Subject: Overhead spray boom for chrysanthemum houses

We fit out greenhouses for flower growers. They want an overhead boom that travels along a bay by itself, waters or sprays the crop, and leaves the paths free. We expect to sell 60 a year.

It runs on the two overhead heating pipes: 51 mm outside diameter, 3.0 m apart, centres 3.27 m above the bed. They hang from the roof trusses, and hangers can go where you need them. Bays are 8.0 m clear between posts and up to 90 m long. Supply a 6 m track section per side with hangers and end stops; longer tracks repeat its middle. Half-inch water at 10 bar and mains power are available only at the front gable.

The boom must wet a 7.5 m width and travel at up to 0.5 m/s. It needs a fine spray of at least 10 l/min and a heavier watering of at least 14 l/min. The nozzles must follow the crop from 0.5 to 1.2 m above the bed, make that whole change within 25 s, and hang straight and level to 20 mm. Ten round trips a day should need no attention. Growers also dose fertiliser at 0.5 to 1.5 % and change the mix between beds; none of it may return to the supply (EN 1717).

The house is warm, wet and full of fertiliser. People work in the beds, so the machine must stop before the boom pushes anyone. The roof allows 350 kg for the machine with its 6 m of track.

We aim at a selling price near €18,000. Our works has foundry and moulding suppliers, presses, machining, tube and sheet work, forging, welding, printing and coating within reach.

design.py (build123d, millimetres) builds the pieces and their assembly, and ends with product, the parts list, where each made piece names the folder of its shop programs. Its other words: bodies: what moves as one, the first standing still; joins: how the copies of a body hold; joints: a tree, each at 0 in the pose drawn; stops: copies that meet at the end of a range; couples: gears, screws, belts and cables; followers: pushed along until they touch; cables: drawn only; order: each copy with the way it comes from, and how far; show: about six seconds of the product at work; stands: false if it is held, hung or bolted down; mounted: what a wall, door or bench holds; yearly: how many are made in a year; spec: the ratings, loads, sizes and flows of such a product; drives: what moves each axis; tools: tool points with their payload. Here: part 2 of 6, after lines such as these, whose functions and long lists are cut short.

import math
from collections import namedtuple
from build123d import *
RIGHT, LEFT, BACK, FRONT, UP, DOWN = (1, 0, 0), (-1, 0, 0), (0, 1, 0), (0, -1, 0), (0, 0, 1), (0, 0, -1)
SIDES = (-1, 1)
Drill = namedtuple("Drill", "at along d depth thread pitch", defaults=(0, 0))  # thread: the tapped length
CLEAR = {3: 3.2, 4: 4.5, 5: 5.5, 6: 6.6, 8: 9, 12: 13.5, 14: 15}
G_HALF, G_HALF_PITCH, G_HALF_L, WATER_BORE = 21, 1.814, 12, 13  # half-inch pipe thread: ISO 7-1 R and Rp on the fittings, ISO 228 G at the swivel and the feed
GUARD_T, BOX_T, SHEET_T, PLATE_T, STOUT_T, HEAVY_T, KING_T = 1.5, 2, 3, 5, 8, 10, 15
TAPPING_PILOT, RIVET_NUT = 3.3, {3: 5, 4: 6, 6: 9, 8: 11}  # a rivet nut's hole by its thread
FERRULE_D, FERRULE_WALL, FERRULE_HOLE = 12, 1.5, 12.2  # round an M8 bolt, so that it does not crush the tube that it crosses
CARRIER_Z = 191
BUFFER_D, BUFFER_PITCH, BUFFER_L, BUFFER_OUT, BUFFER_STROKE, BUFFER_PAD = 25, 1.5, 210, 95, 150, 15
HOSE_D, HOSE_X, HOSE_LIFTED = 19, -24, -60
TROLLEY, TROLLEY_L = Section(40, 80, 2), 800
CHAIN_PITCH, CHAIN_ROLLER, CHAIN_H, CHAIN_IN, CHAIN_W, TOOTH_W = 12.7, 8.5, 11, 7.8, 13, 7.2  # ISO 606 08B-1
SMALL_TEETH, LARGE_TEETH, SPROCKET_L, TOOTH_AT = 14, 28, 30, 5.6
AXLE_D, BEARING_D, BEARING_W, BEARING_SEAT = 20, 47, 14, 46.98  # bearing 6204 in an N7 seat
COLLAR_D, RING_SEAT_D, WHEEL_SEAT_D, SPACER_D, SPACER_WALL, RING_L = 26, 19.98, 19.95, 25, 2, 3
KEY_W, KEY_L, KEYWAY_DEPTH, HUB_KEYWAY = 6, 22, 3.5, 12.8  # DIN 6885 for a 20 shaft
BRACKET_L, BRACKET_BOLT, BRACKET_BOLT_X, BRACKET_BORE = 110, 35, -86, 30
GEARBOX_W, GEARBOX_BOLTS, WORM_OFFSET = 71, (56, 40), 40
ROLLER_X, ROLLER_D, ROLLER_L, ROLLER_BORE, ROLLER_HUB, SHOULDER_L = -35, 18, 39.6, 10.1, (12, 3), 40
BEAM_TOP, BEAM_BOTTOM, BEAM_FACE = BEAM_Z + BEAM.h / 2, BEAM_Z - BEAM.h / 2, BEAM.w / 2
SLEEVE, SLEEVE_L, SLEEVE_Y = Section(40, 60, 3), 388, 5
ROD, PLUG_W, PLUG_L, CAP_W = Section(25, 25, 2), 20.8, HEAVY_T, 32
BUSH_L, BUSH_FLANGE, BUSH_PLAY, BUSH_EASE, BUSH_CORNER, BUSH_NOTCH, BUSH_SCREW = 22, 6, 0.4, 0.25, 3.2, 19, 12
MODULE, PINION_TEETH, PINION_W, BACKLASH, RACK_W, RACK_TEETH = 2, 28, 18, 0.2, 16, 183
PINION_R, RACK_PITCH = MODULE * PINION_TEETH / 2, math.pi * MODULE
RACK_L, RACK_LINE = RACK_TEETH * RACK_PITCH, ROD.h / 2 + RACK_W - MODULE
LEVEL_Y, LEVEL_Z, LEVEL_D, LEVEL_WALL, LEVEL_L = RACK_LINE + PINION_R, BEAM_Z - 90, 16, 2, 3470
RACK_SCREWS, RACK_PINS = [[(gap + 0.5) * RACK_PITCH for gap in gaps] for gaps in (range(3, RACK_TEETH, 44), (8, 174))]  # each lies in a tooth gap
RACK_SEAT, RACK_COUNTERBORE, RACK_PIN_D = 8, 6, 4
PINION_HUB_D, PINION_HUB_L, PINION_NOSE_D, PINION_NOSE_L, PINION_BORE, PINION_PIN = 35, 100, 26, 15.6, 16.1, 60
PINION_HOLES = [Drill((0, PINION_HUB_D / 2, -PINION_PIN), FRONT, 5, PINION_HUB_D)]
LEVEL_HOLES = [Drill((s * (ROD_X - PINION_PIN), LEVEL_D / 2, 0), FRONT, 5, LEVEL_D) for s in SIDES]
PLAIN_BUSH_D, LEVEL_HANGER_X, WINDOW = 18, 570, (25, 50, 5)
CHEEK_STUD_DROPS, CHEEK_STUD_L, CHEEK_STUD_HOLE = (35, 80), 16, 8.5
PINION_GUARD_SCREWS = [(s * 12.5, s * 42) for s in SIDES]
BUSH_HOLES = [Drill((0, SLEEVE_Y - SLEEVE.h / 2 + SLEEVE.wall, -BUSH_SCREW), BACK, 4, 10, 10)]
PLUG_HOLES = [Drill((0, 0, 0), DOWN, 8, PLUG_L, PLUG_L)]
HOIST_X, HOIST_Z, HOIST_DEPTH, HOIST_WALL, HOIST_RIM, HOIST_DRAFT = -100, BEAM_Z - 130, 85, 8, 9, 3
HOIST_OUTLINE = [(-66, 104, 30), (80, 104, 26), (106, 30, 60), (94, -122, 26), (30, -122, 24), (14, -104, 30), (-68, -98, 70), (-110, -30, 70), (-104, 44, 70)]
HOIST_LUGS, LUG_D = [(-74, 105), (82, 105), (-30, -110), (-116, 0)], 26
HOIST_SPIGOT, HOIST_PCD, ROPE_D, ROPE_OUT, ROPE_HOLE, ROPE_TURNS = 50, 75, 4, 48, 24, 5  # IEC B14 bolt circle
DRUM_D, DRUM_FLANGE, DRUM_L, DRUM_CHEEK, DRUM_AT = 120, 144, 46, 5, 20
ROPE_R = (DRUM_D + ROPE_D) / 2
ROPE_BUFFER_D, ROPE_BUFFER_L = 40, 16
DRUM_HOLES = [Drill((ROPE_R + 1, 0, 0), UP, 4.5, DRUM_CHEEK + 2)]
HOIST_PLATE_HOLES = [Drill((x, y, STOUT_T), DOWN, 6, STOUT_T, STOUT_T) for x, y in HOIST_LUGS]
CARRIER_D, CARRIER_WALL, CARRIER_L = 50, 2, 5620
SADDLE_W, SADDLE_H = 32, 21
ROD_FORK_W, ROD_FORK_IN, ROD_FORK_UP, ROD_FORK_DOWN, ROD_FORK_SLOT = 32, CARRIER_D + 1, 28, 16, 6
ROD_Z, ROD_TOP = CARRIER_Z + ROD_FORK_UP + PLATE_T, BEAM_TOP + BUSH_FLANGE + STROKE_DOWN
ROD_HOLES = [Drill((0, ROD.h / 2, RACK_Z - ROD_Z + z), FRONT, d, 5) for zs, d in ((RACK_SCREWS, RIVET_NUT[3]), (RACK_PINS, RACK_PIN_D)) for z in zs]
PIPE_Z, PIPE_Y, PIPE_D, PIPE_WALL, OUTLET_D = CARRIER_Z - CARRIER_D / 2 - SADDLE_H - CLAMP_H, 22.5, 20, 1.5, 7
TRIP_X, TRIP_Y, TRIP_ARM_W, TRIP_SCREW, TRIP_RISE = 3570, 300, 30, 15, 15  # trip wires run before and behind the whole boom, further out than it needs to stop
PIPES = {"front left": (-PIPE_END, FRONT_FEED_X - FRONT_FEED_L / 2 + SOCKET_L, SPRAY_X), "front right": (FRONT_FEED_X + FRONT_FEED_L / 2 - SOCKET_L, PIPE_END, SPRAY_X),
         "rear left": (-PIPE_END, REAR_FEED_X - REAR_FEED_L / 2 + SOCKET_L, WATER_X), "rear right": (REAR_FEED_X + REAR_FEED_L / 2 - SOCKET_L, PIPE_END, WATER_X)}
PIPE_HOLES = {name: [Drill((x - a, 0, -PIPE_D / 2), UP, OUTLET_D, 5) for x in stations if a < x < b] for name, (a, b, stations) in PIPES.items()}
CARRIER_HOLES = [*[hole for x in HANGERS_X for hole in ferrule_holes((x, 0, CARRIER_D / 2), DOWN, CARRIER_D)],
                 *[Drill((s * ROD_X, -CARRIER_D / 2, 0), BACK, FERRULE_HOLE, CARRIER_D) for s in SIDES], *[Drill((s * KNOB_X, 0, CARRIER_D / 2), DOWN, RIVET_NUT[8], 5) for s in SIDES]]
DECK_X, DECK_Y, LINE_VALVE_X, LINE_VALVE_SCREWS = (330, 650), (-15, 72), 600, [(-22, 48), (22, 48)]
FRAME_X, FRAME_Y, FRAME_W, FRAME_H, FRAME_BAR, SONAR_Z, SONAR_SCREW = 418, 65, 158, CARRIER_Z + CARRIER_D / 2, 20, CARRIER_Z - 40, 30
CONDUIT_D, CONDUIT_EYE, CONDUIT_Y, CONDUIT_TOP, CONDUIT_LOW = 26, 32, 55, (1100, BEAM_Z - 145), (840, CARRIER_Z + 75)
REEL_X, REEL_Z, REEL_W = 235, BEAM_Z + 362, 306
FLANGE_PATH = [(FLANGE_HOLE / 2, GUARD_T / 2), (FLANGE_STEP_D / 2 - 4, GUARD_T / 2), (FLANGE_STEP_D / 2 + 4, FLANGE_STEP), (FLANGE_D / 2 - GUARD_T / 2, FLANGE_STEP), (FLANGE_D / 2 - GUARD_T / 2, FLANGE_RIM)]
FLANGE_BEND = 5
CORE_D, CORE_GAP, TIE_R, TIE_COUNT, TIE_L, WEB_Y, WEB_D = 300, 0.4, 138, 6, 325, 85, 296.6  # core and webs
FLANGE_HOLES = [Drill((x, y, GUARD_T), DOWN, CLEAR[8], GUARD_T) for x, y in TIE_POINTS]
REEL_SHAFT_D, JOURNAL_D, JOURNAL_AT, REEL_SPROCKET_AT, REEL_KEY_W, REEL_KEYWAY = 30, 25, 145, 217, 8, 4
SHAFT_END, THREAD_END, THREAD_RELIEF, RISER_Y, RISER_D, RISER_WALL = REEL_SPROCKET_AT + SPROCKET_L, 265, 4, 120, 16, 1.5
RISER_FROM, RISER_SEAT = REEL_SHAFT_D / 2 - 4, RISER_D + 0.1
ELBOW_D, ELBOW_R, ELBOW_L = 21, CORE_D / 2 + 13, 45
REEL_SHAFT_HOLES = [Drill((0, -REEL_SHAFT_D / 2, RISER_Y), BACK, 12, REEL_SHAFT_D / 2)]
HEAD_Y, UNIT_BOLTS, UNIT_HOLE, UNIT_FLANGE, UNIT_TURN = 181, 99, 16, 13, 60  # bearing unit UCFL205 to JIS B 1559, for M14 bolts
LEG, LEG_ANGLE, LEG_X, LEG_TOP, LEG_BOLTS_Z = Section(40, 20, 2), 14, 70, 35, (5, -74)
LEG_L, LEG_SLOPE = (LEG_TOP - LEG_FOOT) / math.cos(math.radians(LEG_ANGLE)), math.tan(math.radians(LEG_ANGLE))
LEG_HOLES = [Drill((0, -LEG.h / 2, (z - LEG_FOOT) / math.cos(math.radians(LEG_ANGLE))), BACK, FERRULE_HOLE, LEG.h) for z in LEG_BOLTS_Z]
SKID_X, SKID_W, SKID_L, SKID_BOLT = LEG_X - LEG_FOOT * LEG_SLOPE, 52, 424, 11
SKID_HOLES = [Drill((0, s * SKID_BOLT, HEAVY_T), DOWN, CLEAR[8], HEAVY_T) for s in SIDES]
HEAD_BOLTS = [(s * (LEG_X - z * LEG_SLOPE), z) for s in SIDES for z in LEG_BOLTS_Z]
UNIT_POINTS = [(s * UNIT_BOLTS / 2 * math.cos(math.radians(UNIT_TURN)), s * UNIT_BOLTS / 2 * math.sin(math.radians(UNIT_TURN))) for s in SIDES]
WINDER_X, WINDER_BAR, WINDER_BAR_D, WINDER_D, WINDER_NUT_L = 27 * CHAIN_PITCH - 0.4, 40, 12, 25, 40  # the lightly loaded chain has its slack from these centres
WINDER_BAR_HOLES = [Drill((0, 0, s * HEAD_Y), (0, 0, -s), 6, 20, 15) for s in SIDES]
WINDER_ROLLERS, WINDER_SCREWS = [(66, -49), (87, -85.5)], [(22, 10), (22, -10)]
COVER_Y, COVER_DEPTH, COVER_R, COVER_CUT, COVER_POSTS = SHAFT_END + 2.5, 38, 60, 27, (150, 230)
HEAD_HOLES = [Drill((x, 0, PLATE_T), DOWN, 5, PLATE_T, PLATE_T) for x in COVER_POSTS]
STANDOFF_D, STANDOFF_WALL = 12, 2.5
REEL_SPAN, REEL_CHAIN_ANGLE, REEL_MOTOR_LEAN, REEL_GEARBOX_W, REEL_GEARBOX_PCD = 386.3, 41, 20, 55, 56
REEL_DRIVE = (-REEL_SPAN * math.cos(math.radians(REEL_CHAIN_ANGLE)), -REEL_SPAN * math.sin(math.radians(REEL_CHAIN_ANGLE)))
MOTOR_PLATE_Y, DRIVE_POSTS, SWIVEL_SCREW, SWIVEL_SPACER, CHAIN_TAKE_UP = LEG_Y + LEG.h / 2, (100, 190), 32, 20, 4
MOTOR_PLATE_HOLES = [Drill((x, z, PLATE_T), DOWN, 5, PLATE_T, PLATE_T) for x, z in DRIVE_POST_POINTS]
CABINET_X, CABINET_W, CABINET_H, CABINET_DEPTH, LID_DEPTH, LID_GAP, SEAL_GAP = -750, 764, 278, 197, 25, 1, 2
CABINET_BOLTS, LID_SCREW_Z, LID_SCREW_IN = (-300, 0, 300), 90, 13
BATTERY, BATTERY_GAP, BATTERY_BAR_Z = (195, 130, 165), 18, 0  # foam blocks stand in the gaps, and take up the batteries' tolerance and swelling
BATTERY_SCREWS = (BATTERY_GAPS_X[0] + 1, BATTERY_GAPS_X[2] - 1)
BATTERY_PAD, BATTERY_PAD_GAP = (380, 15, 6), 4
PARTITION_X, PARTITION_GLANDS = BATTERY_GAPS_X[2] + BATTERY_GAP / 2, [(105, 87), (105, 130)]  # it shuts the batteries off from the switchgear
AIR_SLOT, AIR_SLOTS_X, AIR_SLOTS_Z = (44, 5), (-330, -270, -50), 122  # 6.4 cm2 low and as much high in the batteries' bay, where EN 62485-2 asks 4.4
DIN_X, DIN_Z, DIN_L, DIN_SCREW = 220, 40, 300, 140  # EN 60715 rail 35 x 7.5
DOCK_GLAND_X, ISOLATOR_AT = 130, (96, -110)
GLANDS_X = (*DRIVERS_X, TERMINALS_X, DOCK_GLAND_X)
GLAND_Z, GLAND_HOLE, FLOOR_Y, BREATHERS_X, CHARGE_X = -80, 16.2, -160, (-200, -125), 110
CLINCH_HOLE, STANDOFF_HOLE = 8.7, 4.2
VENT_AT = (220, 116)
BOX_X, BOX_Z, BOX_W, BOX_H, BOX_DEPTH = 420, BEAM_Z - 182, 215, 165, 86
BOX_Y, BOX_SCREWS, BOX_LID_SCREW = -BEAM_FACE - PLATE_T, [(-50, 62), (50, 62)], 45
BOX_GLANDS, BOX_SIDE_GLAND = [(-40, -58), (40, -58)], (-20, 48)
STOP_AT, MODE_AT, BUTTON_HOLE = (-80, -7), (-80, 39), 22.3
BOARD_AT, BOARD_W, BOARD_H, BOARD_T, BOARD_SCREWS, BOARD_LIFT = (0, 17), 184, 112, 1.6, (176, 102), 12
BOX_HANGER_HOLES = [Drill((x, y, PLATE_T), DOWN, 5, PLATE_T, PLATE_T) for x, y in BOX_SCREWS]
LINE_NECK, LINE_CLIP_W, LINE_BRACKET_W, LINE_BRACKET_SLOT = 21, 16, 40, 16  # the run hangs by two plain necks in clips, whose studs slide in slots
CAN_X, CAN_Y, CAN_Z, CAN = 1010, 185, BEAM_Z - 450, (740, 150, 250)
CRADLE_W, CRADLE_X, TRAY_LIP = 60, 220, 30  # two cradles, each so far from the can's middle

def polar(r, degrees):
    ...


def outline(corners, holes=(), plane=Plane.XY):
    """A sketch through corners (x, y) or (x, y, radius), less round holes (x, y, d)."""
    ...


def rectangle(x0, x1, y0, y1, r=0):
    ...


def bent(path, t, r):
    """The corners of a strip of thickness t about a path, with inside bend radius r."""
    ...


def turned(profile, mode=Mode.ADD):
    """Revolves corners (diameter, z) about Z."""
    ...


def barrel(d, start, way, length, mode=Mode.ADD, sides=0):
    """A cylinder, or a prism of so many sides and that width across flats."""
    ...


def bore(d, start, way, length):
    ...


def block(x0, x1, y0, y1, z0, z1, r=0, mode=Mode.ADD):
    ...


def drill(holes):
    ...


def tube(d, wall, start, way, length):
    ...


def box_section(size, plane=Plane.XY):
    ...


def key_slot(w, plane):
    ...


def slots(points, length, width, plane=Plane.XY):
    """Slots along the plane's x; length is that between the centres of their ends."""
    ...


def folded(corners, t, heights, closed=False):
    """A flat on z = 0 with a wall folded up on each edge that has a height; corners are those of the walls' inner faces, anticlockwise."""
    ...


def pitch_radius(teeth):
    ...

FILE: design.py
def make_conduit_hanger():
    face, top = BEAM_FACE - CONDUIT_Y, BEAM_BOTTOM - CONDUIT_TOP[1]
    with BuildPart() as hanger:
        extrude(outline([(face - 44, top), (face - 44, top - 20, 8), (-22, -22, 14), (22, -22, 16), (22, 22, 16), (face - 6, 30, 8), (face - 6, top)], [(0, 0, CONDUIT_EYE)]), PLATE_T)
    return hanger.part


CRADLE_PATH = [(BEAM_FACE, BEAM_BOTTOM + 15), (CAN_Y + (CAN[1] + PLATE_T) / 2 + 6, BEAM_BOTTOM + 15), (CAN_Y + (CAN[1] + PLATE_T) / 2 + 6, CAN_Z - PLATE_T / 2),
               (CAN_Y - (CAN[1] + PLATE_T) / 2 - 6, CAN_Z - PLATE_T / 2), (CAN_Y - (CAN[1] + PLATE_T) / 2 - 6, CAN_Z + 45)]
CRADLE_BEND = 8


def make_can_cradle():
    with BuildPart() as cradle:
        extrude(outline(bent([(y, z - BEAM_BOTTOM) for y, z in CRADLE_PATH], PLATE_T, CRADLE_BEND), plane=Plane.YZ), CRADLE_W / 2, both=True)
    return cradle.part


def make_can_tray():
    with BuildPart() as tray:
        folded(rectangle(-CAN[0] / 2 - 2, CAN[0] / 2 + 2, 10 - CAN[1] / 2, CAN[1] / 2 - 10), GUARD_T, (0, TRAY_LIP, 0, TRAY_LIP))
    return tray.part


# ---------------------------------------------------------------- lift

BUSH_SIDE = SLEEVE.w / 2 - SLEEVE.wall - BUSH_EASE  # its screw draws the bush to the sleeve's front wall
BUSH_BODY = rectangle(-BUSH_SIDE, BUSH_SIDE, SLEEVE_Y + SLEEVE.wall - SLEEVE.h / 2, SLEEVE_Y + SLEEVE.h / 2 - SLEEVE.wall - 2 * BUSH_EASE, 2)
BUSH_HALF, BUSH_BACK = ROD.w / 2 + BUSH_PLAY, ROD.h / 2 + RACK_W + 1
BUSH_POCKETS = [rectangle(-BUSH_HALF, BUSH_HALF, -BUSH_HALF, BUSH_HALF, BUSH_CORNER), rectangle(-BUSH_NOTCH / 2, BUSH_NOTCH / 2, 0, BUSH_BACK, BUSH_CORNER)]


def make_guide_bush():
    with BuildPart() as bush:
        block(-SLEEVE.w / 2, SLEEVE.w / 2, SLEEVE_Y - SLEEVE.h / 2, SLEEVE_Y + SLEEVE.h / 2, 0, BUSH_FLANGE)
        extrude(outline(BUSH_BODY), -BUSH_L)
        for pocket in BUSH_POCKETS:
            extrude(outline(pocket), BUSH_L, both=True, mode=Mode.SUBTRACT)
        drill(BUSH_HOLES)
    return bush.part


def make_guide_rod():
    with BuildPart() as rod:
        extrude(box_section(ROD), ROD_TOP - ROD_Z)
        drill(ROD_HOLES)
    return rod.part


def make_rod_fork():
    """Its origin lies on the carrier's axis; the slots take up the difference between the frame's and the carrier's lengths."""
    y, z = (ROD_FORK_IN + PLATE_T) / 2, ROD_FORK_UP + PLATE_T / 2
    with BuildPart() as fork:
        extrude(outline(bent([(-y, -ROD_FORK_DOWN), (-y, z), (y, z), (y, -ROD_FORK_DOWN)], PLATE_T, PLATE_T), plane=Plane.YZ), ROD_FORK_W / 2, both=True)
        extrude(slots([(0, 0)], ROD_FORK_SLOT, CLEAR[8], Plane.XZ), ROD_FORK_IN, both=True, mode=Mode.SUBTRACT)
        bore(6, (0, 0, ROD_FORK_UP), UP, PLATE_T)  # it drains the rod
    return fork.part


def make_rod_plug():
    with BuildPart() as plug:
        block(-PLUG_W / 2, PLUG_W / 2, -PLUG_W / 2, PLUG_W / 2, -PLUG_L, 0, 2)
        drill(PLUG_HOLES)
    return plug.part


def make_rod_cap():
    with BuildPart() as cap:
        extrude(outline(rectangle(-CAP_W / 2, CAP_W / 2, -CAP_W / 2, CAP_W / 2, 4), [(0, 0, CLEAR[8])]), PLATE_T)
    return cap.part


RACK_BACK = MODULE - RACK_W


def make_rack():
    """Its pitch line is the z axis, and its teeth point to +y."""
    half = lambda y: RACK_PITCH / 4 + y * math.tan(math.radians(20))
    root, tip = -1.25 * MODULE, MODULE
    teeth = [(y, (k + 0.5) * RACK_PITCH + s * half(y)) for k in range(RACK_TEETH) for s, y in ((-1, tip), (-1, root), (1, root), (1, tip))]
    with BuildPart() as rack:
        extrude(outline([(RACK_BACK, 0), (tip, 0), *teeth, (tip, RACK_L), (RACK_BACK, RACK_L)], plane=Plane.YZ), RACK_W / 2, both=True)
        for zs, d, depth in ((RACK_SCREWS, CLEAR[3], RACK_W), (RACK_SCREWS, RACK_COUNTERBORE, RACK_W - RACK_SEAT), (RACK_PINS, RACK_PIN_D, RACK_W)):
            for z in zs:
                bore(d, (0, tip, z), FRONT, depth)
    return rack.part


def make_pinion():
    base, root, tip = PINION_R * math.cos(math.radians(20)), PINION_R - 1.25 * MODULE, PINION_R + MODULE
    involute = lambda r: math.degrees(math.tan(a := math.acos(base / r)) - a)
    half = lambda r: math.degrees((RACK_PITCH / 2 - BACKLASH) / (2 * PINION_R)) + involute(PINION_R) - involute(r)
    flank = [base, (2 * base + tip) / 3, tip]
    with BuildPart() as pinion:
        with BuildSketch():
            with BuildLine():
                for k in range(PINION_TEETH):
                    middle, step = 360 * k / PINION_TEETH, 360 / PINION_TEETH
                    for s in SIDES:
                        Line(polar(root, middle + s * half(base)), polar(base, middle + s * half(base)))
                        ThreePointArc(*[polar(r, middle + s * half(r)) for r in flank])
                    ThreePointArc(*[polar(tip, middle + s * half(tip)) for s in (-1, 0, 1)])
                    ThreePointArc(polar(root, middle + half(base)), polar(root, middle + step / 2), polar(root, middle + step - half(base)))
            make_face()
        extrude(amount=PINION_W / 2, both=True)
        barrel(PINION_HUB_D, (0, 0, 0), DOWN, PINION_HUB_L)
        barrel(PINION_NOSE_D, (0, 0, 0), UP, PINION_NOSE_L)
        bore(PINION_BORE, (0, 0, PINION_NOSE_L), DOWN, PINION_NOSE_L + PINION_HUB_L)
        drill(PINION_HOLES)
    return pinion.part


def make_pinion_guard():
    """It lies on the sleeve's back, open toward it."""
    centre, reach, half, wall = LEVEL_Y - SLEEVE_Y - SLEEVE.h / 2, PINION_R + MODULE + 2.5, SLEEVE.w / 2 - 2, 2.5
    with BuildPart() as guard:
        extrude(outline([(0, -reach - wall), (centre + reach + wall, -reach - wall, 22), (centre + reach + wall, reach + wall, 22), (0, reach + wall)], plane=Plane.YZ), half, both=True)
        extrude(outline(rectangle(-half, half, -reach - 16, reach + 16, 4), [(x, z, CLEAR[3] + 0.3) for x, z in PINION_GUARD_SCREWS], Plane.XZ), -SHEET_T)
        extrude(outline([(0, -reach), (centre + reach, -reach, 22 - wall), (centre + reach, reach, 22 - wall), (0, reach)], plane=Plane.YZ), half - wall, both=True, mode=Mode.SUBTRACT)
        block(-half, half, 0, centre, -PINION_HUB_D / 2 - 1.5, PINION_HUB_D / 2 + 1.5, mode=Mode.SUBTRACT)
        bore(PINION_HUB_D + 3, (-half, centre, 0), RIGHT, 2 * half)
    return guard.part


def make_levelling_shaft():
    with BuildPart() as shaft:
        tube(LEVEL_D, LEVEL_WALL, (-LEVEL_L / 2, 0, 0), RIGHT, LEVEL_L)
        drill(LEVEL_HOLES)
    return shaft.part


def make_hoist_plate():
    with BuildPart() as plate:
        extrude(outline([(-84, 116, 12), (94, 116, 12), (106, 30, 60), (94, -122, 26), (-44, -122, 14), (-110, -50, 60), (-130, 0, 20)]), STOUT_T)
        drill(HOIST_PLATE_HOLES)
    return plate.part


HOIST_SCREWS = [polar(HOIST_PCD / 2, 45 + 90 * k) for k in range(4)]
HOIST_PAD_D, HOIST_PAD_H, HOIST_SIDE = 116, 3, 5
HOIST_HOLES = [Drill((ROPE_R, HOIST_OUTLINE[3][1], ROPE_OUT - 5), BACK, ROPE_HOLE, 20)]  # the rope wanders 11 toward the rim as it runs out


def hoist_casting(stock=0):
    """The bowl as cast, with machining stock on its rim and on the motor's pad."""
    crown = HOIST_DEPTH - HOIST_PAD_H
    with BuildPart() as bowl:
        extrude(outline(HOIST_OUTLINE), crown, taper=HOIST_DRAFT)
        fillet(bowl.faces().sort_by(Axis.Z)[-1].edges(), 14)
        if stock:
            extrude(outline(HOIST_OUTLINE), -stock)
        for x, y in HOIST_LUGS:
            with Locations((x, y, -stock)):
                Cone(LUG_D / 2 + 0.05 * stock, LUG_D / 2 - 0.05 * HOIST_RIM, HOIST_RIM + stock, align=(Align.CENTER, Align.CENTER, Align.MIN))
        with Locations((0, 0, crown)):
            Cone(HOIST_PAD_D / 2, HOIST_PAD_D / 2 - 0.2 * (HOIST_PAD_H + stock), HOIST_PAD_H + stock, align=(Align.CENTER, Align.CENTER, Align.MIN))
        fillet(bowl.edges().filter_by(GeomType.CIRCLE).filter_by(lambda e: abs(e.radius - HOIST_PAD_D / 2) < 0.01 and e.arc_center.Z > 0), 2)
        add(hoist_room(stock), mode=Mode.SUBTRACT)
    return bowl.part


def hoist_room(stock):
    with BuildPart() as room:
        with BuildSketch():
            add(outline(HOIST_OUTLINE))
            offset(amount=-HOIST_SIDE)
        extrude(amount=HOIST_DEPTH - HOIST_WALL - 1, taper=HOIST_DRAFT)
        fillet(room.faces().sort_by(Axis.Z)[-1].edges(), 7)
        if stock:
            extrude(room.faces().sort_by(Axis.Z)[0], stock)
    return room.part


def make_hoist_housing():
    with BuildPart() as housing:
        add(hoist_casting())
        bore(HOIST_SPIGOT, (0, 0, HOIST_DEPTH), DOWN, 2 * HOIST_WALL)
        for x, y in HOIST_SCREWS:
            bore(CLEAR[6], (x, y, HOIST_DEPTH), DOWN, 2 * HOIST_WALL)
        for x, y in HOIST_LUGS:
            bore(CLEAR[6], (x, y, 0), UP, HOIST_RIM)
        drill(HOIST_HOLES)
    return housing.part


def make_rope_drum():
    with BuildPart() as drum:
        turned([(AXLE_D, 0), (DRUM_FLANGE - 2, 0), (DRUM_FLANGE, 1), (DRUM_FLANGE, DRUM_CHEEK), (DRUM_D, DRUM_CHEEK), (DRUM_D, DRUM_L - DRUM_CHEEK),
                (DRUM_FLANGE, DRUM_L - DRUM_CHEEK), (DRUM_FLANGE, DRUM_L - 1), (DRUM_FLANGE - 2, DRUM_L), (AXLE_D, DRUM_L)])
        block(0, HUB_KEYWAY, -KEY_W / 2, KEY_W / 2, 0, DRUM_L, mode=Mode.SUBTRACT)
        drill(DRUM_HOLES)
    return drum.part


# ---------------------------------------------------------------- boom

def make_carrier():
    """Drawn straight, as it hangs on its rope; its weight takes out the camber"""
    with BuildPart() as carrier:
        tube(CARRIER_D, CARRIER_WALL, (-CARRIER_L / 2, 0, 0), RIGHT, CARRIER_L)
        drill(CARRIER_HOLES)
    return carrier.part


SADDLE_TOP = SADDLE_H + 5


def make_saddle():
    with BuildPart() as saddle:
        block(-SADDLE_W / 2, SADDLE_W / 2, -SADDLE_W / 2, SADDLE_W / 2, 0, SADDLE_TOP)
        bore(CARRIER_D, (-SADDLE_W, 0, SADDLE_H + CARRIER_D / 2), RIGHT, 2 * SADDLE_W)
        bore(CLEAR[8], (0, 0, 0), UP, SADDLE_TOP)
    return saddle.part


def spray_pipe(which):
    start, end, _ = PIPES[which]
    with BuildPart() as pipe:
        tube(PIPE_D, PIPE_WALL, (0, 0, 0), RIGHT, end - start)
        drill(PIPE_HOLES[which])
    return pipe.part


def make_front_left_pipe():
    return spray_pipe("front left")


def make_front_right_pipe():
    return spray_pipe("front right")


def make_rear_left_pipe():
    return spray_pipe("rear left")


def make_rear_right_pipe():
    return spray_pipe("rear right")


def make_trip_arm():
    holes = [(0, 0, CLEAR[8]), *[(0, s * TRIP_Y, CLEAR[8]) for s in SIDES], *[(0, s * TRIP_Y + k * TRIP_SCREW, CLEAR[5]) for s in SIDES for k in SIDES]]
    with BuildPart() as arm:
        extrude(outline(rectangle(-TRIP_ARM_W / 2, TRIP_ARM_W / 2, -TRIP_Y - 25, TRIP_Y + 25, 6), holes), PLATE_T)
    return arm.part


ROPE_Y, ROPE_EYE_Z = -BEAM_FACE - STOUT_T - ROPE_OUT, -36


def make_rope_lug():
    with BuildPart() as lug:
        extrude(outline([(ROPE_Y - 12, ROPE_EYE_Z - 12, 10), (14, ROPE_EYE_Z - 8, 6), (14, -12), (-30, -12, 3), (-36, ROPE_EYE_Z + 12, 5), (ROPE_Y - 12, ROPE_EYE_Z + 12, 10)],
                        [(ROPE_Y, ROPE_EYE_Z, 9), (0, 0, CARRIER_D)]), PLATE_T)
    return lug.part


def make_conduit_lug():
    z = CONDUIT_LOW[1] - CARRIER_Z
    with BuildPart() as lug:
        extrude(outline([(0, 10), (10, -6), (32, -6, 5), (CONDUIT_Y + 22, z - 14, 12), (CONDUIT_Y + 22, z + 22, 16), (CONDUIT_Y - 22, z + 22, 16), (0, 32, 5)],
                        [(CONDUIT_Y, z, CONDUIT_EYE), (0, 0, CARRIER_D)]), PLATE_T)
    return lug.part


def make_valve_deck():
    with BuildPart() as deck:
        extrude(outline(rectangle(DECK_X[0] - LINE_VALVE_X, DECK_X[1] - LINE_VALVE_X, *DECK_Y, 6), [(x, y, CLEAR[6]) for x, y in LINE_VALVE_SCREWS]), SHEET_T)
    return deck.part


def make_sonar_frame():
    screw_z = SONAR_Z - CARRIER_Z - CARRIER_D / 2
    with BuildPart() as frame:
        extrude(outline([(-FRAME_W / 2, 0), (-FRAME_W / 2, -FRAME_H, 4), (FRAME_W / 2, -FRAME_H, 4), (FRAME_W / 2, 0)], [(s * SONAR_SCREW, screw_z, CLEAR[6]) for s in SIDES]), PLATE_T)
        block(FRAME_BAR - FRAME_W / 2, FRAME_W / 2 - FRAME_BAR, FRAME_BAR * 0.75 - FRAME_H, screw_z - 10, 0, PLATE_T, 4, Mode.SUBTRACT)
    return frame.part


# ---------------------------------------------------------------- reel

def make_reel_flange():
    with BuildPart() as flange:
        revolve(outline(bent(FLANGE_PATH, GUARD_T, FLANGE_BEND), plane=Plane.XZ), Axis.Z)
        drill(FLANGE_HOLES)
    return flange.part


CORE_HOLES = [Drill((0, -CORE_D / 2, RISER_Y), BACK, ELBOW_D + 0.5, 8)]


def make_reel_core():
    """Rolled from one blank; the seam lies opposite the riser."""
    with BuildPart() as core:
        tube(CORE_D, GUARD_T, (0, 0, -REEL_W / 2), UP, REEL_W)
        block(-CORE_GAP / 2, CORE_GAP / 2, 0, CORE_D, -REEL_W, REEL_W, mode=Mode.SUBTRACT)
        drill(CORE_HOLES)
    return core.part


def make_reel_web():
    with BuildPart() as web:
        with BuildSketch():
            Circle(WEB_D / 2)
            Circle(REEL_SHAFT_D / 2 + 0.1, mode=Mode.SUBTRACT)
            with PolarLocations(TIE_R, TIE_COUNT):
                Circle(FERRULE_D / 2 + 0.3, mode=Mode.SUBTRACT)
        extrude(amount=SHEET_T)
    return web.part


WATER_DEPTH = THREAD_END - RISER_Y + 8


def make_reel_shaft():
    with BuildPart() as shaft:
        turned([(0, -SHAFT_END), (JOURNAL_D - 2, -SHAFT_END), (JOURNAL_D, 1 - SHAFT_END), (JOURNAL_D, -JOURNAL_AT), (REEL_SHAFT_D, -JOURNAL_AT), (REEL_SHAFT_D, JOURNAL_AT),
                (JOURNAL_D, JOURNAL_AT), (JOURNAL_D, SHAFT_END - 1), (JOURNAL_D - 2, SHAFT_END), (G_HALF - 3, SHAFT_END), (G_HALF - 3, SHAFT_END + THREAD_RELIEF),
                (G_HALF, SHAFT_END + THREAD_RELIEF), (G_HALF, THREAD_END - 1.2), (G_HALF - 2.4, THREAD_END), (WATER_BORE, THREAD_END),
                (WATER_BORE, THREAD_END - WATER_DEPTH), (0, THREAD_END - WATER_DEPTH)])
        for s in SIDES:
            extrude(key_slot(REEL_KEY_W, Plane((JOURNAL_D / 2 - REEL_KEYWAY, 0, s * (REEL_SPROCKET_AT + SPROCKET_L / 2)), x_dir=UP, z_dir=RIGHT)), REEL_KEY_W, mode=Mode.SUBTRACT)
        drill(REEL_SHAFT_HOLES)
        bore(RISER_SEAT, (0, -RISER_FROM, RISER_Y), FRONT, REEL_SHAFT_D)
    return shaft.part


def make_riser():
    with BuildPart() as riser:
        tube(RISER_D, RISER_WALL, (0, 0, 0), UP, CORE_D / 2 - 0.5 - RISER_FROM)
    return riser.part


def make_skid():
    with BuildPart() as skid:
        extrude(outline(rectangle(-SKID_W / 2, SKID_W / 2, -SKID_L / 2, SKID_L / 2, 4)), HEAVY_T)
        drill(SKID_HOLES)
    return skid.part


def make_reel_leg():
    with BuildPart() as leg:
        extrude(box_section(LEG, Plane.XY.offset(-LEG.w)), LEG_L + 2 * LEG.w)
        for z, keep in ((0, Keep.TOP), (LEG_L, Keep.BOTTOM)):
            split(bisect_by=Plane((0, 0, z), z_dir=(LEG_SLOPE, 0, 1)), keep=keep)
        drill(LEG_HOLES)
    return leg.part


def make_head_plate():
    low, top = LEG_BOLTS_Z[1] - 13, LEG_TOP - 3
    edge = lambda z, s: LEG_X - z * LEG_SLOPE + s * 17
    end = WINDER_X + WINDER_BAR + 14
    corners = [(-edge(low, 1), low, 5), (-edge(low, -1), low, 5), (-edge(-60, -1), -60, 5), (edge(-60, -1), -60, 5), (edge(low, -1), low, 5), (edge(low, 1), low, 5),
               (edge(-22, 1), -22, 8), (end, -22, 12), (end, 22, 12), (edge(22, 1), 22, 8), (42, 60, 10), (-20, 60, 8), (-edge(top, 1), top, 5)]
    holes = [(0, 0, JOURNAL_D + 11), (WINDER_X + WINDER_BAR, 0, CLEAR[6]), *[(x, z, CLEAR[8]) for x, z in HEAD_BOLTS], *[(x, z, CLEAR[14]) for x, z in UNIT_POINTS]]
    with BuildPart() as plate:
        extrude(outline(corners, holes), PLATE_T)
        drill(HEAD_HOLES + WINDER_SEAT)
    return plate.part


WINDER_SEAT = [Drill((WINDER_X, 0, PLATE_T), DOWN, PLAIN_BUSH_D, PLATE_T)]
REEL_GEARBOX_POINTS = [polar(REEL_GEARBOX_PCD / 2, REEL_MOTOR_LEAN + 45 + 90 * k) for k in range(4)]


def make_motor_plate():
    (x, z), leg = REEL_DRIVE, lambda z: -(LEG_X - z * LEG_SLOPE)
    corners = [(x - 38, z - 40, 12), (leg(z - 40) + 8, z - 40, 4), (leg(-102) + 8, -102, 4), (x + 100, -102, 20), (x + 2, z + 41, 20), (x - 38, z + 20, 12)]
    with BuildPart() as plate:
        with BuildSketch():
            add(outline(corners, [(x, z, BRACKET_BORE + CHAIN_TAKE_UP)]))
            with Locations(*[(x + u, z + v) for u, v in REEL_GEARBOX_POINTS]):  # slots, to set the chain's slack
                SlotCenterToCenter(CHAIN_TAKE_UP, CLEAR[6], rotation=REEL_CHAIN_ANGLE, mode=Mode.SUBTRACT)
        extrude(amount=PLATE_T)
        drill(MOTOR_PLATE_HOLES)
    return plate.part


def make_winder_bar():
    with BuildPart() as bar:
        barrel(WINDER_BAR_D, (0, 0, -HEAD_Y), UP, 2 * HEAD_Y)
        drill(WINDER_BAR_HOLES)
    return bar.part


def make_winder_cheek():
    (x0, z0), (x1, z1) = WINDER_ROLLERS
    corners = [(15, 18, 3), (15, -20, 3), (x0 - 28, z0 + 8, 10), (x1 - 14, z1 - 30, 22), (x1 + 28, z1 - 6, 22), (x0 + 22, z0 + 26, 30), (WINDER_BAR - 8, -10, 3), (WINDER_BAR - 8, 18, 3)]
    with BuildPart() as cheek:
        extrude(outline(corners, [*[(x, z, CLEAR[5]) for x, z in WINDER_SCREWS], *[(x, z, 8.2) for x, z in WINDER_ROLLERS]]), PLATE_T)
    return cheek.part


def cover_corners(length, r0, r1):
    """A chain cover's outline from a wheel at the origin to one at x = length."""
    c0, c1 = r0 * COVER_CUT / COVER_R, r1 * COVER_CUT / COVER_R
    return [(c0 - r0, -r0), (length + r1 - c1, -r1), (length + r1, c1 - r1), (length + r1, r1 - c1), (length + r1 - c1, r1), (c0 - r0, r0), (-r0, r0 - c0), (-r0, c0 - r0)]


def make_winder_cover():
    with BuildPart() as cover:
        folded(cover_corners(WINDER_X, COVER_R, COVER_R), GUARD_T, [COVER_DEPTH] * 8)
        for x in COVER_POSTS:
            bore(CLEAR[5], (x, 0, 0), UP, GUARD_T)
    return cover.part


def make_drive_cover():
    with BuildPart() as cover:
        folded(cover_corners(REEL_SPAN, 45, 72), GUARD_T, [COVER_DEPTH] * 8)
        for x in DRIVE_POSTS:
            bore(CLEAR[5], (x, 0, 0), UP, GUARD_T)
        bore(36, (REEL_SPAN, 0, 0), UP, GUARD_T)
        for s in SIDES:
            bore(RIVET_NUT[4], (REEL_SPAN + s * SWIVEL_SCREW, 0, 0), UP, GUARD_T)
    return cover.part


LONG_STANDOFF, SHORT_STANDOFF = COVER_Y - HEAD_Y - PLATE_T, COVER_Y - MOTOR_PLATE_Y - PLATE_T


def make_long_standoff():
    with BuildPart() as standoff:
        tube(STANDOFF_D, STANDOFF_WALL, (0, 0, 0), UP, LONG_STANDOFF)
    return standoff.part


def make_short_standoff():
    with BuildPart() as standoff:
        tube(STANDOFF_D, STANDOFF_WALL, (0, 0, 0), UP, SHORT_STANDOFF)
    return standoff.part

# ---------------------------------------------------------------- cabinets: each lies on its back, x to the right and y up

def make_cabinet():
    w, h = CABINET_W / 2, CABINET_H / 2
    with BuildPart() as cabinet:
        folded(rectangle(-w, w, BOX_T - h, h - BOX_T), BOX_T, (CABINET_DEPTH, 0, CABINET_DEPTH, 0))
        for x in CABINET_BOLTS:
            bore(CLEAR[8], (x, h, BEAM_FACE), FRONT, BOX_T)
        for x in (*BREATHERS_X, CHARGE_X):
            bore(GLAND_HOLE, (x, -h, -FLOOR_Y), BACK, BOX_T)
        for x, y in (*[(x, GLAND_Z) for x in GLANDS_X], VENT_AT):
            bore(GLAND_HOLE, (x, y, 0), UP, BOX_T)
        bore(BUTTON_HOLE, (*ISOLATOR_AT, 0), UP, BOX_T)
        length, width = AIR_SLOT
        extrude(slots([(x, AIR_SLOTS_Z) for x in AIR_SLOTS_X], length - width, width), BOX_T, mode=Mode.SUBTRACT)
        extrude(slots([(x, -FLOOR_Y) for x in AIR_SLOTS_X], length - width, width, Plane.XZ.offset(h - BOX_T)), BOX_T, mode=Mode.SUBTRACT)
        for x, y in CLINCH_POINTS:
            bore(CLINCH_HOLE, (x, y, 0), UP, BOX_T)
    return cabinet.part


CLINCH_POINTS = [*[(x, BATTERY_BAR_Z) for x in BATTERY_SCREWS], *[(DIN_X + s * DIN_SCREW, DIN_Z) for s in SIDES]]


def cabinet_wall(holes):
    h = CABINET_H / 2 - BOX_T - 0.1
    with BuildPart() as wall:
        extrude(outline([(BOX_T + 0.1, -h, BOX_T), (CABINET_DEPTH, -h), (CABINET_DEPTH, h), (BOX_T + 0.1, h, BOX_T)], holes), BOX_T)
    return wall.part


def make_cabinet_end():
    return cabinet_wall([(CABINET_DEPTH - LID_SCREW_IN, s * LID_SCREW_Z, RIVET_NUT[4]) for s in SIDES])


def make_partition():
    return cabinet_wall([(depth, y, GLAND_HOLE) for y, depth in PARTITION_GLANDS])


def lid(w, h, screws):
    """A shallow tray that laps over its box."""
    w, h = w / 2 + LID_GAP, h / 2 + LID_GAP
    folded(rectangle(-w, w, -h, h), BOX_T, [LID_DEPTH] * 4, closed=True)  # the corners are welded shut before coating; they stand as folded
    for y in screws:
        bore(CLEAR[4], (-w - BOX_T, y, LID_SCREW_IN + SEAL_GAP + BOX_T), RIGHT, 2 * (w + BOX_T))


def make_cabinet_lid():
    with BuildPart() as cover:
        lid(CABINET_W, CABINET_H, (-LID_SCREW_Z, LID_SCREW_Z))
    return cover.part


BATTERY_LIP_Z = BOX_T - CABINET_H / 2 + BATTERY[2] + BATTERY_PAD_GAP


def make_battery_bar():
    with BuildPart() as bar:
        folded(rectangle(BATTERY_SCREWS[0] - 9, BATTERY_SCREWS[1] + 9, -BATTERY_LIP_Z, 15), SHEET_T, (25, 0, 0, 0))
        for x in BATTERY_SCREWS:
            bore(CLEAR[6], (x, -BATTERY_BAR_Z, 0), UP, SHEET_T)
    return bar.part


def make_box_hanger():
    with BuildPart() as hanger:
        extrude(outline(rectangle(-BOX_W / 2, BOX_W / 2, 40, BEAM_BOTTOM - BOX_Z + 12, 4)), PLATE_T)
        drill(BOX_HANGER_HOLES)
    return hanger.part


BOARD_POINTS = [*[(i * BOARD_SCREWS[0] / 2, k * BOARD_SCREWS[1] / 2) for i in SIDES for k in SIDES], (6, -10)]  # the fifth lies between the two large plugs


def make_control_box():
    w, h = BOX_W / 2 - BOX_T, BOX_H / 2 - BOX_T
    with BuildPart() as box:
        folded(rectangle(-w, w, -h, h), BOX_T, [BOX_DEPTH] * 4, closed=True)  # the corners are welded shut before coating; they stand as folded
        for points, d in ((BOX_SCREWS, CLEAR[5]), (BOX_GLANDS, GLAND_HOLE), ([(BOARD_AT[0] + x, BOARD_AT[1] + y) for x, y in BOARD_POINTS], STANDOFF_HOLE)):
            for x, y in points:
                bore(d, (x, y, 0), UP, BOX_T)
        bore(GLAND_HOLE, (w, *BOX_SIDE_GLAND), RIGHT, BOX_T)
        for s in SIDES:
            bore(RIVET_NUT[4], (-BOX_W / 2, s * BOX_LID_SCREW, BOX_DEPTH - LID_SCREW_IN), RIGHT, BOX_W)
    return box.part


def make_control_lid():
    with BuildPart() as cover:
        lid(BOX_W, BOX_H, (-BOX_LID_SCREW, BOX_LID_SCREW))
        for x, y in (STOP_AT, MODE_AT):
            bore(BUTTON_HOLE, (x, -y, 0), UP, BOX_T)
    return cover.part


def make_controller_board():
    with BuildPart() as board:
        extrude(outline(rectangle(-BOARD_W / 2, BOARD_W / 2, -BOARD_H / 2, BOARD_H / 2), [(x, y, CLEAR[3]) for x, y in BOARD_POINTS]), BOARD_T)
    return board.part


# ---------------------------------------------------------------- bought: fasteners

HEX = {6: (10, 4, 5.2, 7), 8: (13, 5.3, 6.8, 9.2), 14: (21, 8.8, 12.8, 17)}  # flats, head, nut, lock nut
CAP_HEAD, BUTTON_HEAD = {3: 5.5, 4: 7, 5: 8.5, 6: 10, 8: 13, 12: 18}, {4: 7.6, 5: 9.5, 6: 10.5, 8: 14}


def shank(d, length):
    return [(0, -length), (d - 1.2, -length), (d, 0.6 - length), (d, 0)]


def make_hex_bolt(d, length):
    with BuildPart() as bolt:
        turned([*shank(d, length), (0, 0)])
        barrel(HEX[d][0], (0, 0, 0), UP, HEX[d][1], sides=6)
    return bolt.part


def make_cap_screw(d, length):
    with BuildPart() as screw:
        turned([*shank(d, length), (CAP_HEAD[d], 0), (CAP_HEAD[d], 0.9 * d), (0.88 * CAP_HEAD[d], d), (0, d)])
        barrel(0.8 * d, (0, 0, d), DOWN, 0.55 * d, Mode.SUBTRACT, 6)
    return screw.part


def make_button_screw(d, length):
    with BuildPart() as screw:
        turned([*shank(d, length), (BUTTON_HEAD[d], 0), (BUTTON_HEAD[d], 0.08 * d), (0.9 * BUTTON_HEAD[d], 0.22 * d), (0.8 * d, 0.55 * d), (0, 0.55 * d)])
        barrel(0.62 * d, (0, 0, 0.55 * d), DOWN, 0.35 * d, Mode.SUBTRACT, 6)
    return screw.part


def make_tapping_screw():
    with BuildPart() as screw:
        turned([(0, -9.5), (0.8, -9.5), (4.2, -6.1), (4.2, 0), (8, 0), (8, 2), (5.2, 3.5), (0, 3.5)])
    return screw.part


def make_board_screw():
    with BuildPart() as screw:
        turned([*shank(3, 6), (5.6, 0), (5.6, 1.1), (3.2, 2.4), (0, 2.4)])
    return screw.part


def make_set_screw(length):
    with BuildPart() as screw:
        turned([*shank(6, length), (0, 0)])
        barrel(3, (0, 0, 0), DOWN, 3, Mode.SUBTRACT, 6)
    return screw.part


def make_shoulder_screw(shoulder, d, thread):
    """ISO 7379; its shoulder stands on z = 0."""
    with BuildPart() as screw:
        turned([*shank(d, thread), (shoulder, 0), (shoulder, SHOULDER_L), (1.55 * shoulder, SHOULDER_L), (1.55 * shoulder, SHOULDER_L + 0.7 * shoulder), (0, SHOULDER_L + 0.7 * shoulder)])
        barrel(shoulder / 2, (0, 0, SHOULDER_L + 0.7 * shoulder), DOWN, 4, Mode.SUBTRACT, 6)
    return screw.part


def make_lock_nut(d):
    flats, _, metal, height = HEX[d]
    with BuildPart() as nut:
        barrel(flats, (0, 0, 0), UP, metal, sides=6)
        turned([(0, metal), (0.94 * flats, metal), (0.8 * flats, height), (0, height)])
        bore(d, (0, 0, 0), UP, height)
    return nut.part


def make_nut(d, flats, height):
    with BuildPart() as nut:
        barrel(flats, (0, 0, 0), UP, height, sides=6)
        bore(d, (0, 0, 0), UP, height)
    return nut.part


def make_dome_nut():
    with BuildPart() as nut:
        barrel(13, (0, 0, 0), UP, 6.4, sides=6)
        turned([(0, 6.4), (12.3, 6.4), (12.3, 16, 6), (0, 16)])
        bore(8, (0, 0, 0), UP, 9.6)
    return nut.part


def make_weld_stud():
    with BuildPart() as stud:
        turned([(0, 0), (7.5, 0), (7.5, 1), (6, 1), (6, CHEEK_STUD_L - 0.6), (4.8, CHEEK_STUD_L), (0, CHEEK_STUD_L)])
    return stud.part


def make_tie_rod():
    with BuildPart() as rod:
        turned([*shank(8, TIE_L), (0, 0)])
    return rod.part


def make_ring(inside, outside, length):
    """A washer, spacer, spring pin, stand-off, flush rivet nut or bearing ring."""
    with BuildPart() as ring:
        tube(outside, (outside - inside) / 2, (0, 0, 0), UP, length)
    return ring.part


def make_flanged_bush(inside, outside, length, flange, thick):
    """A plain bearing; its flange lies on z = 0."""
    with BuildPart() as bush:
        turned([(inside, -length), (outside, -length), (outside, 0), (flange, 0), (flange, thick), (inside, thick)])
    return bush.part


def make_snap_bushing(inside, hole, wall):
    """Its flange lies on z = 0, and four barbed fingers reach through the wall."""
    with BuildPart() as bushing:
        turned([(inside, 3), (hole + 5, 3), (hole + 5, 0), (hole - 0.1, 0), (hole - 0.1, -wall - 0.2), (hole + 1, -wall - 0.2), (hole - 1, -wall - 5), (hole - 3, -wall - 5), (hole - 3, 0), (inside, 0)])
        with PolarLocations(hole / 2, 4), Locations((0, 0, -wall - 5)):
            Box(8, 4, wall + 5, align=(Align.CENTER, Align.CENTER, Align.MIN), mode=Mode.SUBTRACT)
    return bushing.part


def make_closed_rivet_nut():
    """Its head lies on z = 0, and fills the gap between box and lid."""
    with BuildPart() as nut:
        turned([(0, -12), (RIVET_NUT[4], -12), (RIVET_NUT[4], 0), (9, 0), (9, LID_GAP), (4, LID_GAP), (4, -10.5), (0, -10.5)])
    return nut.part


def make_blind_clinch_nut():
    with BuildPart() as nut:
        turned([(6, -1.4), (CLINCH_HOLE, -1.4), (CLINCH_HOLE, 0), (11, 0), (11, 3.5), (8, 3.5), (8, 12, 2), (0, 12), (0, 10), (6, 10)])
    return nut.part


def make_cable_clip(length):
    """It sticks on y = 0, and is open toward +x."""
    with BuildPart() as clip:
        extrude(outline([(0, 0), (length - 4, 0), (length - 4, 0.8), (1.5, 0.8), (1.5, 9.2), (length, 9.2), (length, 10.7), (0, 10.7, 1.5)]), 10, both=True)
    return clip.part


TIED_AT = polar(CARRIER_D / 2 + 2.2, -40)  # the trip loop's cable, from the carrier's axis


def make_cable_tie():
    with BuildPart() as tie:
        barrel(CARRIER_D + 3, (-4, 0, 0), RIGHT, 8)
        barrel(7.5, (-4, *TIED_AT), RIGHT, 8)
        block(-6, 6, -6, 6, 0, CARRIER_D / 2 + 7, 1)
        bore(CARRIER_D, (-6, 0, 0), RIGHT, 12)
        bore(4.2, (-4, *TIED_AT), RIGHT, 8)
    return tie.part


def make_key(w, h):
    with BuildPart() as key:
        extrude(key_slot(w, Plane((0, 0, 0), x_dir=UP, z_dir=RIGHT)), h)
    return key.part


def make_buffer():
    """Threaded all along; z = 0 lies on the rail's end plate."""
    with BuildPart() as buffer:
        turned([(0, BUFFER_OUT - BUFFER_L), (BUFFER_D, BUFFER_OUT - BUFFER_L), (BUFFER_D, BUFFER_OUT), (8.1, BUFFER_OUT), (8.1, BUFFER_OUT - 20), (16.1, BUFFER_OUT - 20),
                (16.1, BUFFER_OUT - BUFFER_STROKE - 35), (0, BUFFER_OUT - BUFFER_STROKE - 35)])
    return buffer.part


def make_buffer_rod():
    pad = BUFFER_OUT + BUFFER_STROKE
    with BuildPart() as rod:
        turned([(0, BUFFER_OUT - 30), (16, BUFFER_OUT - 30), (16, BUFFER_OUT - 20), (8, BUFFER_OUT - 20), (8, pad), (22, pad), (22, pad + BUFFER_PAD, 3), (0, pad + BUFFER_PAD)])
    return rod.part


def make_rope_buffer():
    """A rubber ring on a stop that is swaged on the rope; its top is z = 0."""
    with BuildPart() as buffer:
        turned([(ROPE_D, 0), (ROPE_BUFFER_D, 0), (ROPE_BUFFER_D, -ROPE_BUFFER_L, 5), (9, -ROPE_BUFFER_L), (9, -ROPE_BUFFER_L - 12), (ROPE_D, -ROPE_BUFFER_L - 12)])
    return buffer.part


def make_star_knob():
    with BuildPart() as knob:
        turned([*shank(8, 14), (11, 0), (11, 24), (18, 24), (22, 34), (38, 38), (38, 54, 6), (0, 54)])
        with PolarLocations(24, 6), Locations((0, 0, 44)):
            Cylinder(8, 24, mode=Mode.SUBTRACT)
    return knob.part


def make_eye_bolt():
    """Its eye lies along x, at the trip wire's height."""
    with BuildPart() as bolt:
        turned([*shank(8, 18), (18, 0), (18, 5), (0, 5)])
        barrel(24, (-3, 0, TRIP_RISE), RIGHT, 6)
        bore(12, (-3, 0, TRIP_RISE), RIGHT, 6)
    return bolt.part


FORK_CHEEK, FORK_L = 4, 62


def make_rope_fork():
    """Its pin lies along z, and its shank, which is swaged on the rope, along +y."""
    half = PLATE_T / 2 + FORK_CHEEK
    with BuildPart() as fork:
        extrude(outline([(-9, -9, 8), (9, -9, 8), (9, 22, 4), (-9, 22, 4)], [(0, 0, 8.2)]), half, both=True)
        block(-10, 10, -10, 14, -PLATE_T / 2, PLATE_T / 2, mode=Mode.SUBTRACT)
        barrel(8, (0, 20, 0), BACK, FORK_L - 20)
    return fork.part


def make_shaft_plug():
    inside = LEVEL_D - 2 * LEVEL_WALL + 0.08
    with BuildPart() as plug:
        turned([(0, -10), (inside - 2, -10), (inside, -8), (inside, 0), (LEVEL_D, 0), (LEVEL_D, 3, 1.5), (0, 3)])
    return plug.part


def make_boss_cap():
    w, h = TROLLEY.h / 2, TROLLEY.w / 2
    with BuildPart() as cap:
        block(-w, w, -h, h, 0, 5, 3)
        block(TROLLEY.wall - w, w - TROLLEY.wall, TROLLEY.wall - h, h - TROLLEY.wall, -12, 0, 2)
        block(5 - w, w - 5, 5 - h, h - 5, -12, 0, 2, Mode.SUBTRACT)
    return cap.part


# ---------------------------------------------------------------- bought: drives

HUB_D, SET_SCREW_Z = 42, 21


def make_sprocket(teeth, shaft, key=None, rows=(TOOTH_AT,), set_screw=False):
    """key: the keyway's width and its reach from the axis."""
    r = pitch_radius(teeth)
    with BuildPart() as sprocket:
        for z in rows:
            with BuildSketch(Plane.XY.offset(z)):
                Circle(r + 2.6)
                for reach, d in ((r, CHAIN_ROLLER + 0.2), (r + 2.8, CHAIN_ROLLER + 2.2)):
                    with PolarLocations(reach, teeth):
                        Circle(d / 2, mode=Mode.SUBTRACT)
            extrude(amount=TOOTH_W / 2, both=True)
        barrel(2 * r - CHAIN_H - 0.06, (0, 0, 0), UP, rows[-1] + TOOTH_AT)
        barrel(HUB_D - 0.1, (0, 0, 0), UP, SPROCKET_L)
        bore(shaft, (0, 0, 0), UP, SPROCKET_L)
        if key:
            block(0, key[1], -key[0] / 2, key[0] / 2, 0, SPROCKET_L, mode=Mode.SUBTRACT)
        if set_screw:
            bore(6, (0, 0, SET_SCREW_Z), LEFT, HUB_D)
    return sprocket.part


def make_chain(teeth, other, span):
    """Round a wheel at the origin and one at x = span; side plates as two bands, with the rollers of the free runs"""
    r0, r1 = pitch_radius(teeth), pitch_radius(other)
    lean = math.degrees(math.asin((r1 - r0) / span))
    touch = lambda x, r, s: (x + polar(r, 90 + lean)[0], s * polar(r, 90 + lean)[1])
    with BuildPart() as chain:
        for z in (-CHAIN_W / 2, CHAIN_IN / 2):
            with BuildSketch(Plane.XY.offset(z)):
                for more, mode in ((CHAIN_H / 2, Mode.ADD), (-CHAIN_H / 2, Mode.SUBTRACT)):
                    a, b = r0 + more, r1 + more
                    with BuildLine():
                        ThreePointArc(touch(0, a, 1), (-a, 0), touch(0, a, -1))
                        Line(touch(0, a, -1), touch(span, b, -1))
                        ThreePointArc(touch(span, b, -1), (span + b, 0), touch(span, b, 1))
                        Line(touch(span, b, 1), touch(0, a, 1))
                    make_face(mode=mode)
            extrude(amount=(CHAIN_W - CHAIN_IN) / 2)
        with BuildSketch():
            steps = [polar((k + 2.5) * CHAIN_PITCH, lean) for k in range(int(span / CHAIN_PITCH + 0.01) - 4)]
            with Locations(*[(touch(0, r0, s)[0] + x, touch(0, r0, s)[1] + s * y) for s in SIDES for x, y in steps]):
                Circle(CHAIN_ROLLER / 2)
        extrude(amount=CHAIN_IN / 2, both=True)
    return chain.part


def output_room(start, way, depth):
    """The bore in which a gearmotor's output shaft turns."""
    bore(COLLAR_D + 0.1, start, way, depth + 0.2)
    bore(36.2, Vector(start) + Vector(way) * 9.9, way, 14.2)


def make_output_shaft(depth, shoulder, seat, tapped=True):
    """It leaves its case at z = 0, and carries its key."""
    with BuildPart() as shaft:
        turned([(0, -depth), (COLLAR_D, -depth), (COLLAR_D, -24), (36, -24), (36, -10), (COLLAR_D, -10), (COLLAR_D, shoulder), (AXLE_D, shoulder),
                (AXLE_D, shoulder + seat - 1), (AXLE_D - 2, shoulder + seat), (0, shoulder + seat)])
        extrude(key_slot(KEY_W, Plane((AXLE_D / 2 - KEYWAY_DEPTH, 0, shoulder + seat / 2), x_dir=UP, z_dir=RIGHT)), KEY_W)
        if tapped:
            bore(8, (0, 0, shoulder + seat), DOWN, 18)
    return shaft.part


def make_travel_gearbox():
    """Worm gearbox of size 40: its output looks along +x, its motor flange along +y."""
    w = GEARBOX_W
    with BuildPart() as case:
        extrude(outline([(-48, 48, 26), (-48, -66, 12), (48, -66, 12), (48, 48, 26)], plane=Plane.YZ.offset(-w)), w)
        barrel(60, (-w / 2, -56, -WORM_OFFSET), BACK, 118)
        barrel(70, (-w / 2, 60, -WORM_OFFSET), BACK, 10)
        barrel(52, (-w, 0, 0), LEFT, 4)
        output_room((0, 0, 0), LEFT, 60)
        for i in SIDES:
            for k in SIDES:
                bore(CLEAR[6], (0, i * GEARBOX_BOLTS[0] / 2, k * GEARBOX_BOLTS[1] / 2), LEFT, w)
    return case.part


def make_dc_motor(d, length, box):
    """Permanent-magnet motor along +z, with brake and encoder under its end cap; the terminal box stands on -x."""
    with BuildPart() as motor:
        turned([(0, 0), (d - 8, 0), (d, 8), (d, 18), (d - 4, 18), (d - 4, length - 50), (d, length - 50), (d, length, 10), (0, length)])
        extrude(outline(rectangle(-25, 25, box - 36, box + 36, 7), plane=Plane.YZ.offset(-d / 2 - 30)), 42)
        barrel(20, (-d / 2 - 16, 0, box - 36), DOWN, 14, sides=6)
    return motor.part


def make_reel_gearbox():
    """Worm gearbox of size 30: it stands on z = 0, its motor flange looks along +y."""
    w = REEL_GEARBOX_W
    with BuildPart() as case:
        turned([(0, 0), (76, 0), (76, w - 5, 8), (44, w - 5), (44, w), (0, w)])
        barrel(40, (-22, -32, w / 2), BACK, 74)
        barrel(52, (-22, 36, w / 2), BACK, 9)
        output_room((0, 0, 0), UP, 42)
        for x, y in REEL_GEARBOX_SCREWS:
            bore(6, (x, y, 0), UP, 14)
    return case.part


REEL_GEARBOX_SCREWS = [polar(REEL_GEARBOX_PCD / 2, 45 + 90 * k) for k in range(4)]


def make_hoist_motor():
    """Planetary gear, motor, brake and cowl along +z, from the flange."""
    with BuildPart() as motor:
        turned([(0, -3), (HOIST_SPIGOT - 0.1, -3), (HOIST_SPIGOT - 0.1, 0), (104, 0), (104, 62), (112, 66), (112, 140), (126, 140), (126, 205, 12), (96, 205), (96, 212, 4), (0, 212)])
        extrude(outline(rectangle(-32, 32, 70, 138, 8), plane=Plane.YZ.offset(46)), 58)
        barrel(22, (86, 0, 70), DOWN, 14, sides=6)
        barrel(30, (26, 0, 212), UP, 6)
        output_room((0, 0, 0), UP, 50)
        bore(COLLAR_D + 0.1, (0, 0, 0), DOWN, 3)
        for x, y in HOIST_SCREWS:
            bore(6, (x, y, 0), UP, 14)
    return motor.part


def make_unit_housing():
    with BuildPart() as housing:
        extrude(outline([(-88, 0, 15), (0, -37, 34), (88, 0, 15), (0, 37, 34)], [(s * UNIT_BOLTS / 2, 0, UNIT_HOLE) for s in SIDES]), UNIT_FLANGE)
        turned([(0, UNIT_FLANGE), (66, UNIT_FLANGE), (62, 27), (0, 27)])
        turned([(0, 0), (34.2, 0), (34.2, 8.9), (42.2, 8.9), (42.2, 21.1), (34.2, 21.1), (34.2, 27), (0, 27)], Mode.SUBTRACT)
    return housing.part


def make_unit_ring():
    end = HEAD_Y - JOURNAL_AT
    with BuildPart() as ring:
        turned([(JOURNAL_D, 2), (34, 2), (34, 9), (42, 9), (42, 21), (34, 21), (34, end), (JOURNAL_D, end)])
    return ring.part


def make_winder_screw():
    """The long journal has a flat; the crossing grooves are left out"""
    body = HEAD_Y - 1.2
    with BuildPart() as screw:
        turned([(0, -HEAD_Y - 9), (LEVEL_D, -HEAD_Y - 9), (LEVEL_D, -body), (WINDER_D, -body), (WINDER_D, body), (LEVEL_D, body), (LEVEL_D, SHAFT_END), (0, SHAFT_END)])
        block(-LEVEL_D, 1 - LEVEL_D / 2, -LEVEL_D, LEVEL_D, REEL_SPROCKET_AT + 12, SHAFT_END, mode=Mode.SUBTRACT)
    return screw.part


def make_winder_nut():
    with BuildPart() as nut:
        extrude(outline(rectangle(-22, WINDER_BAR + 14, -20, 20, 8), [(0, 0, WINDER_D + 0.1), (WINDER_BAR, 0, WINDER_BAR_D + 0.2)]), WINDER_NUT_L / 2, both=True)
        barrel(22, (0, 20, 0), BACK, 10, sides=6)
        for x, y in WINDER_SCREWS:
            bore(5, (x, y, WINDER_NUT_L / 2), DOWN, 12)
    return nut.part


# ---------------------------------------------------------------- bought: water

CRIMP_L = 18


def crimp_sleeve(mouth, inward, hose=HOSE_D):
    """The sleeve that is crimped over a hose's end; the hose is drawn up to its mouth"""
    barrel(hose + 3, mouth, inward, CRIMP_L)


def hose_tail(start, way, length=30, hose=HOSE_D):
    barrel(hose + 4, start, way, length - CRIMP_L, sides=6)
    crimp_sleeve(Vector(start) + Vector(way) * length, -Vector(way), hose)


def shut_cock(z):
    """The stem and wing of a small cock in a tail that points down."""
    barrel(8, (0, 0, z), FRONT, 18)
    block(-14, 14, -22, -18, z - 4, z + 4)


def ports(half, left, right, d=30):
    """A fitting's run along x; each end is a male thread of that length, a female thread (0), or shut (None)."""
    barrel(d - 3, (-half, 0, 0), RIGHT, 2 * half)
    for s, end in zip(SIDES, (left, right)):
        if end is not None:
            barrel(d, (s * half, 0, 0), (-s, 0, 0), 14, sides=6)
        if end:
            barrel(G_HALF, (s * half, 0, 0), (s, 0, 0), end)


def waterway(half, left, right):
    for s, end in zip(SIDES, (left, right)):
        if end is not None:
            bore(WATER_BORE, (-s * 6, 0, 0), (s, 0, 0), half + end + 6)
        if end == 0:
            bore(G_HALF, (s * half, 0, 0), (-s, 0, 0), G_HALF_L + 2)


NECKED = G_HALF_L + LINE_NECK  # a thread at the end of a plain neck
ENDS = {"end tee": (None, G_HALF_L), "filter": (0, 0), "ball valve": (G_HALF_L, NECKED), "left tee": (0, 0), "regulator": (G_HALF_L, 0),
        "air valve": (G_HALF_L, G_HALF_L), "doser": (0, 0), "right tee": (0, 0)}
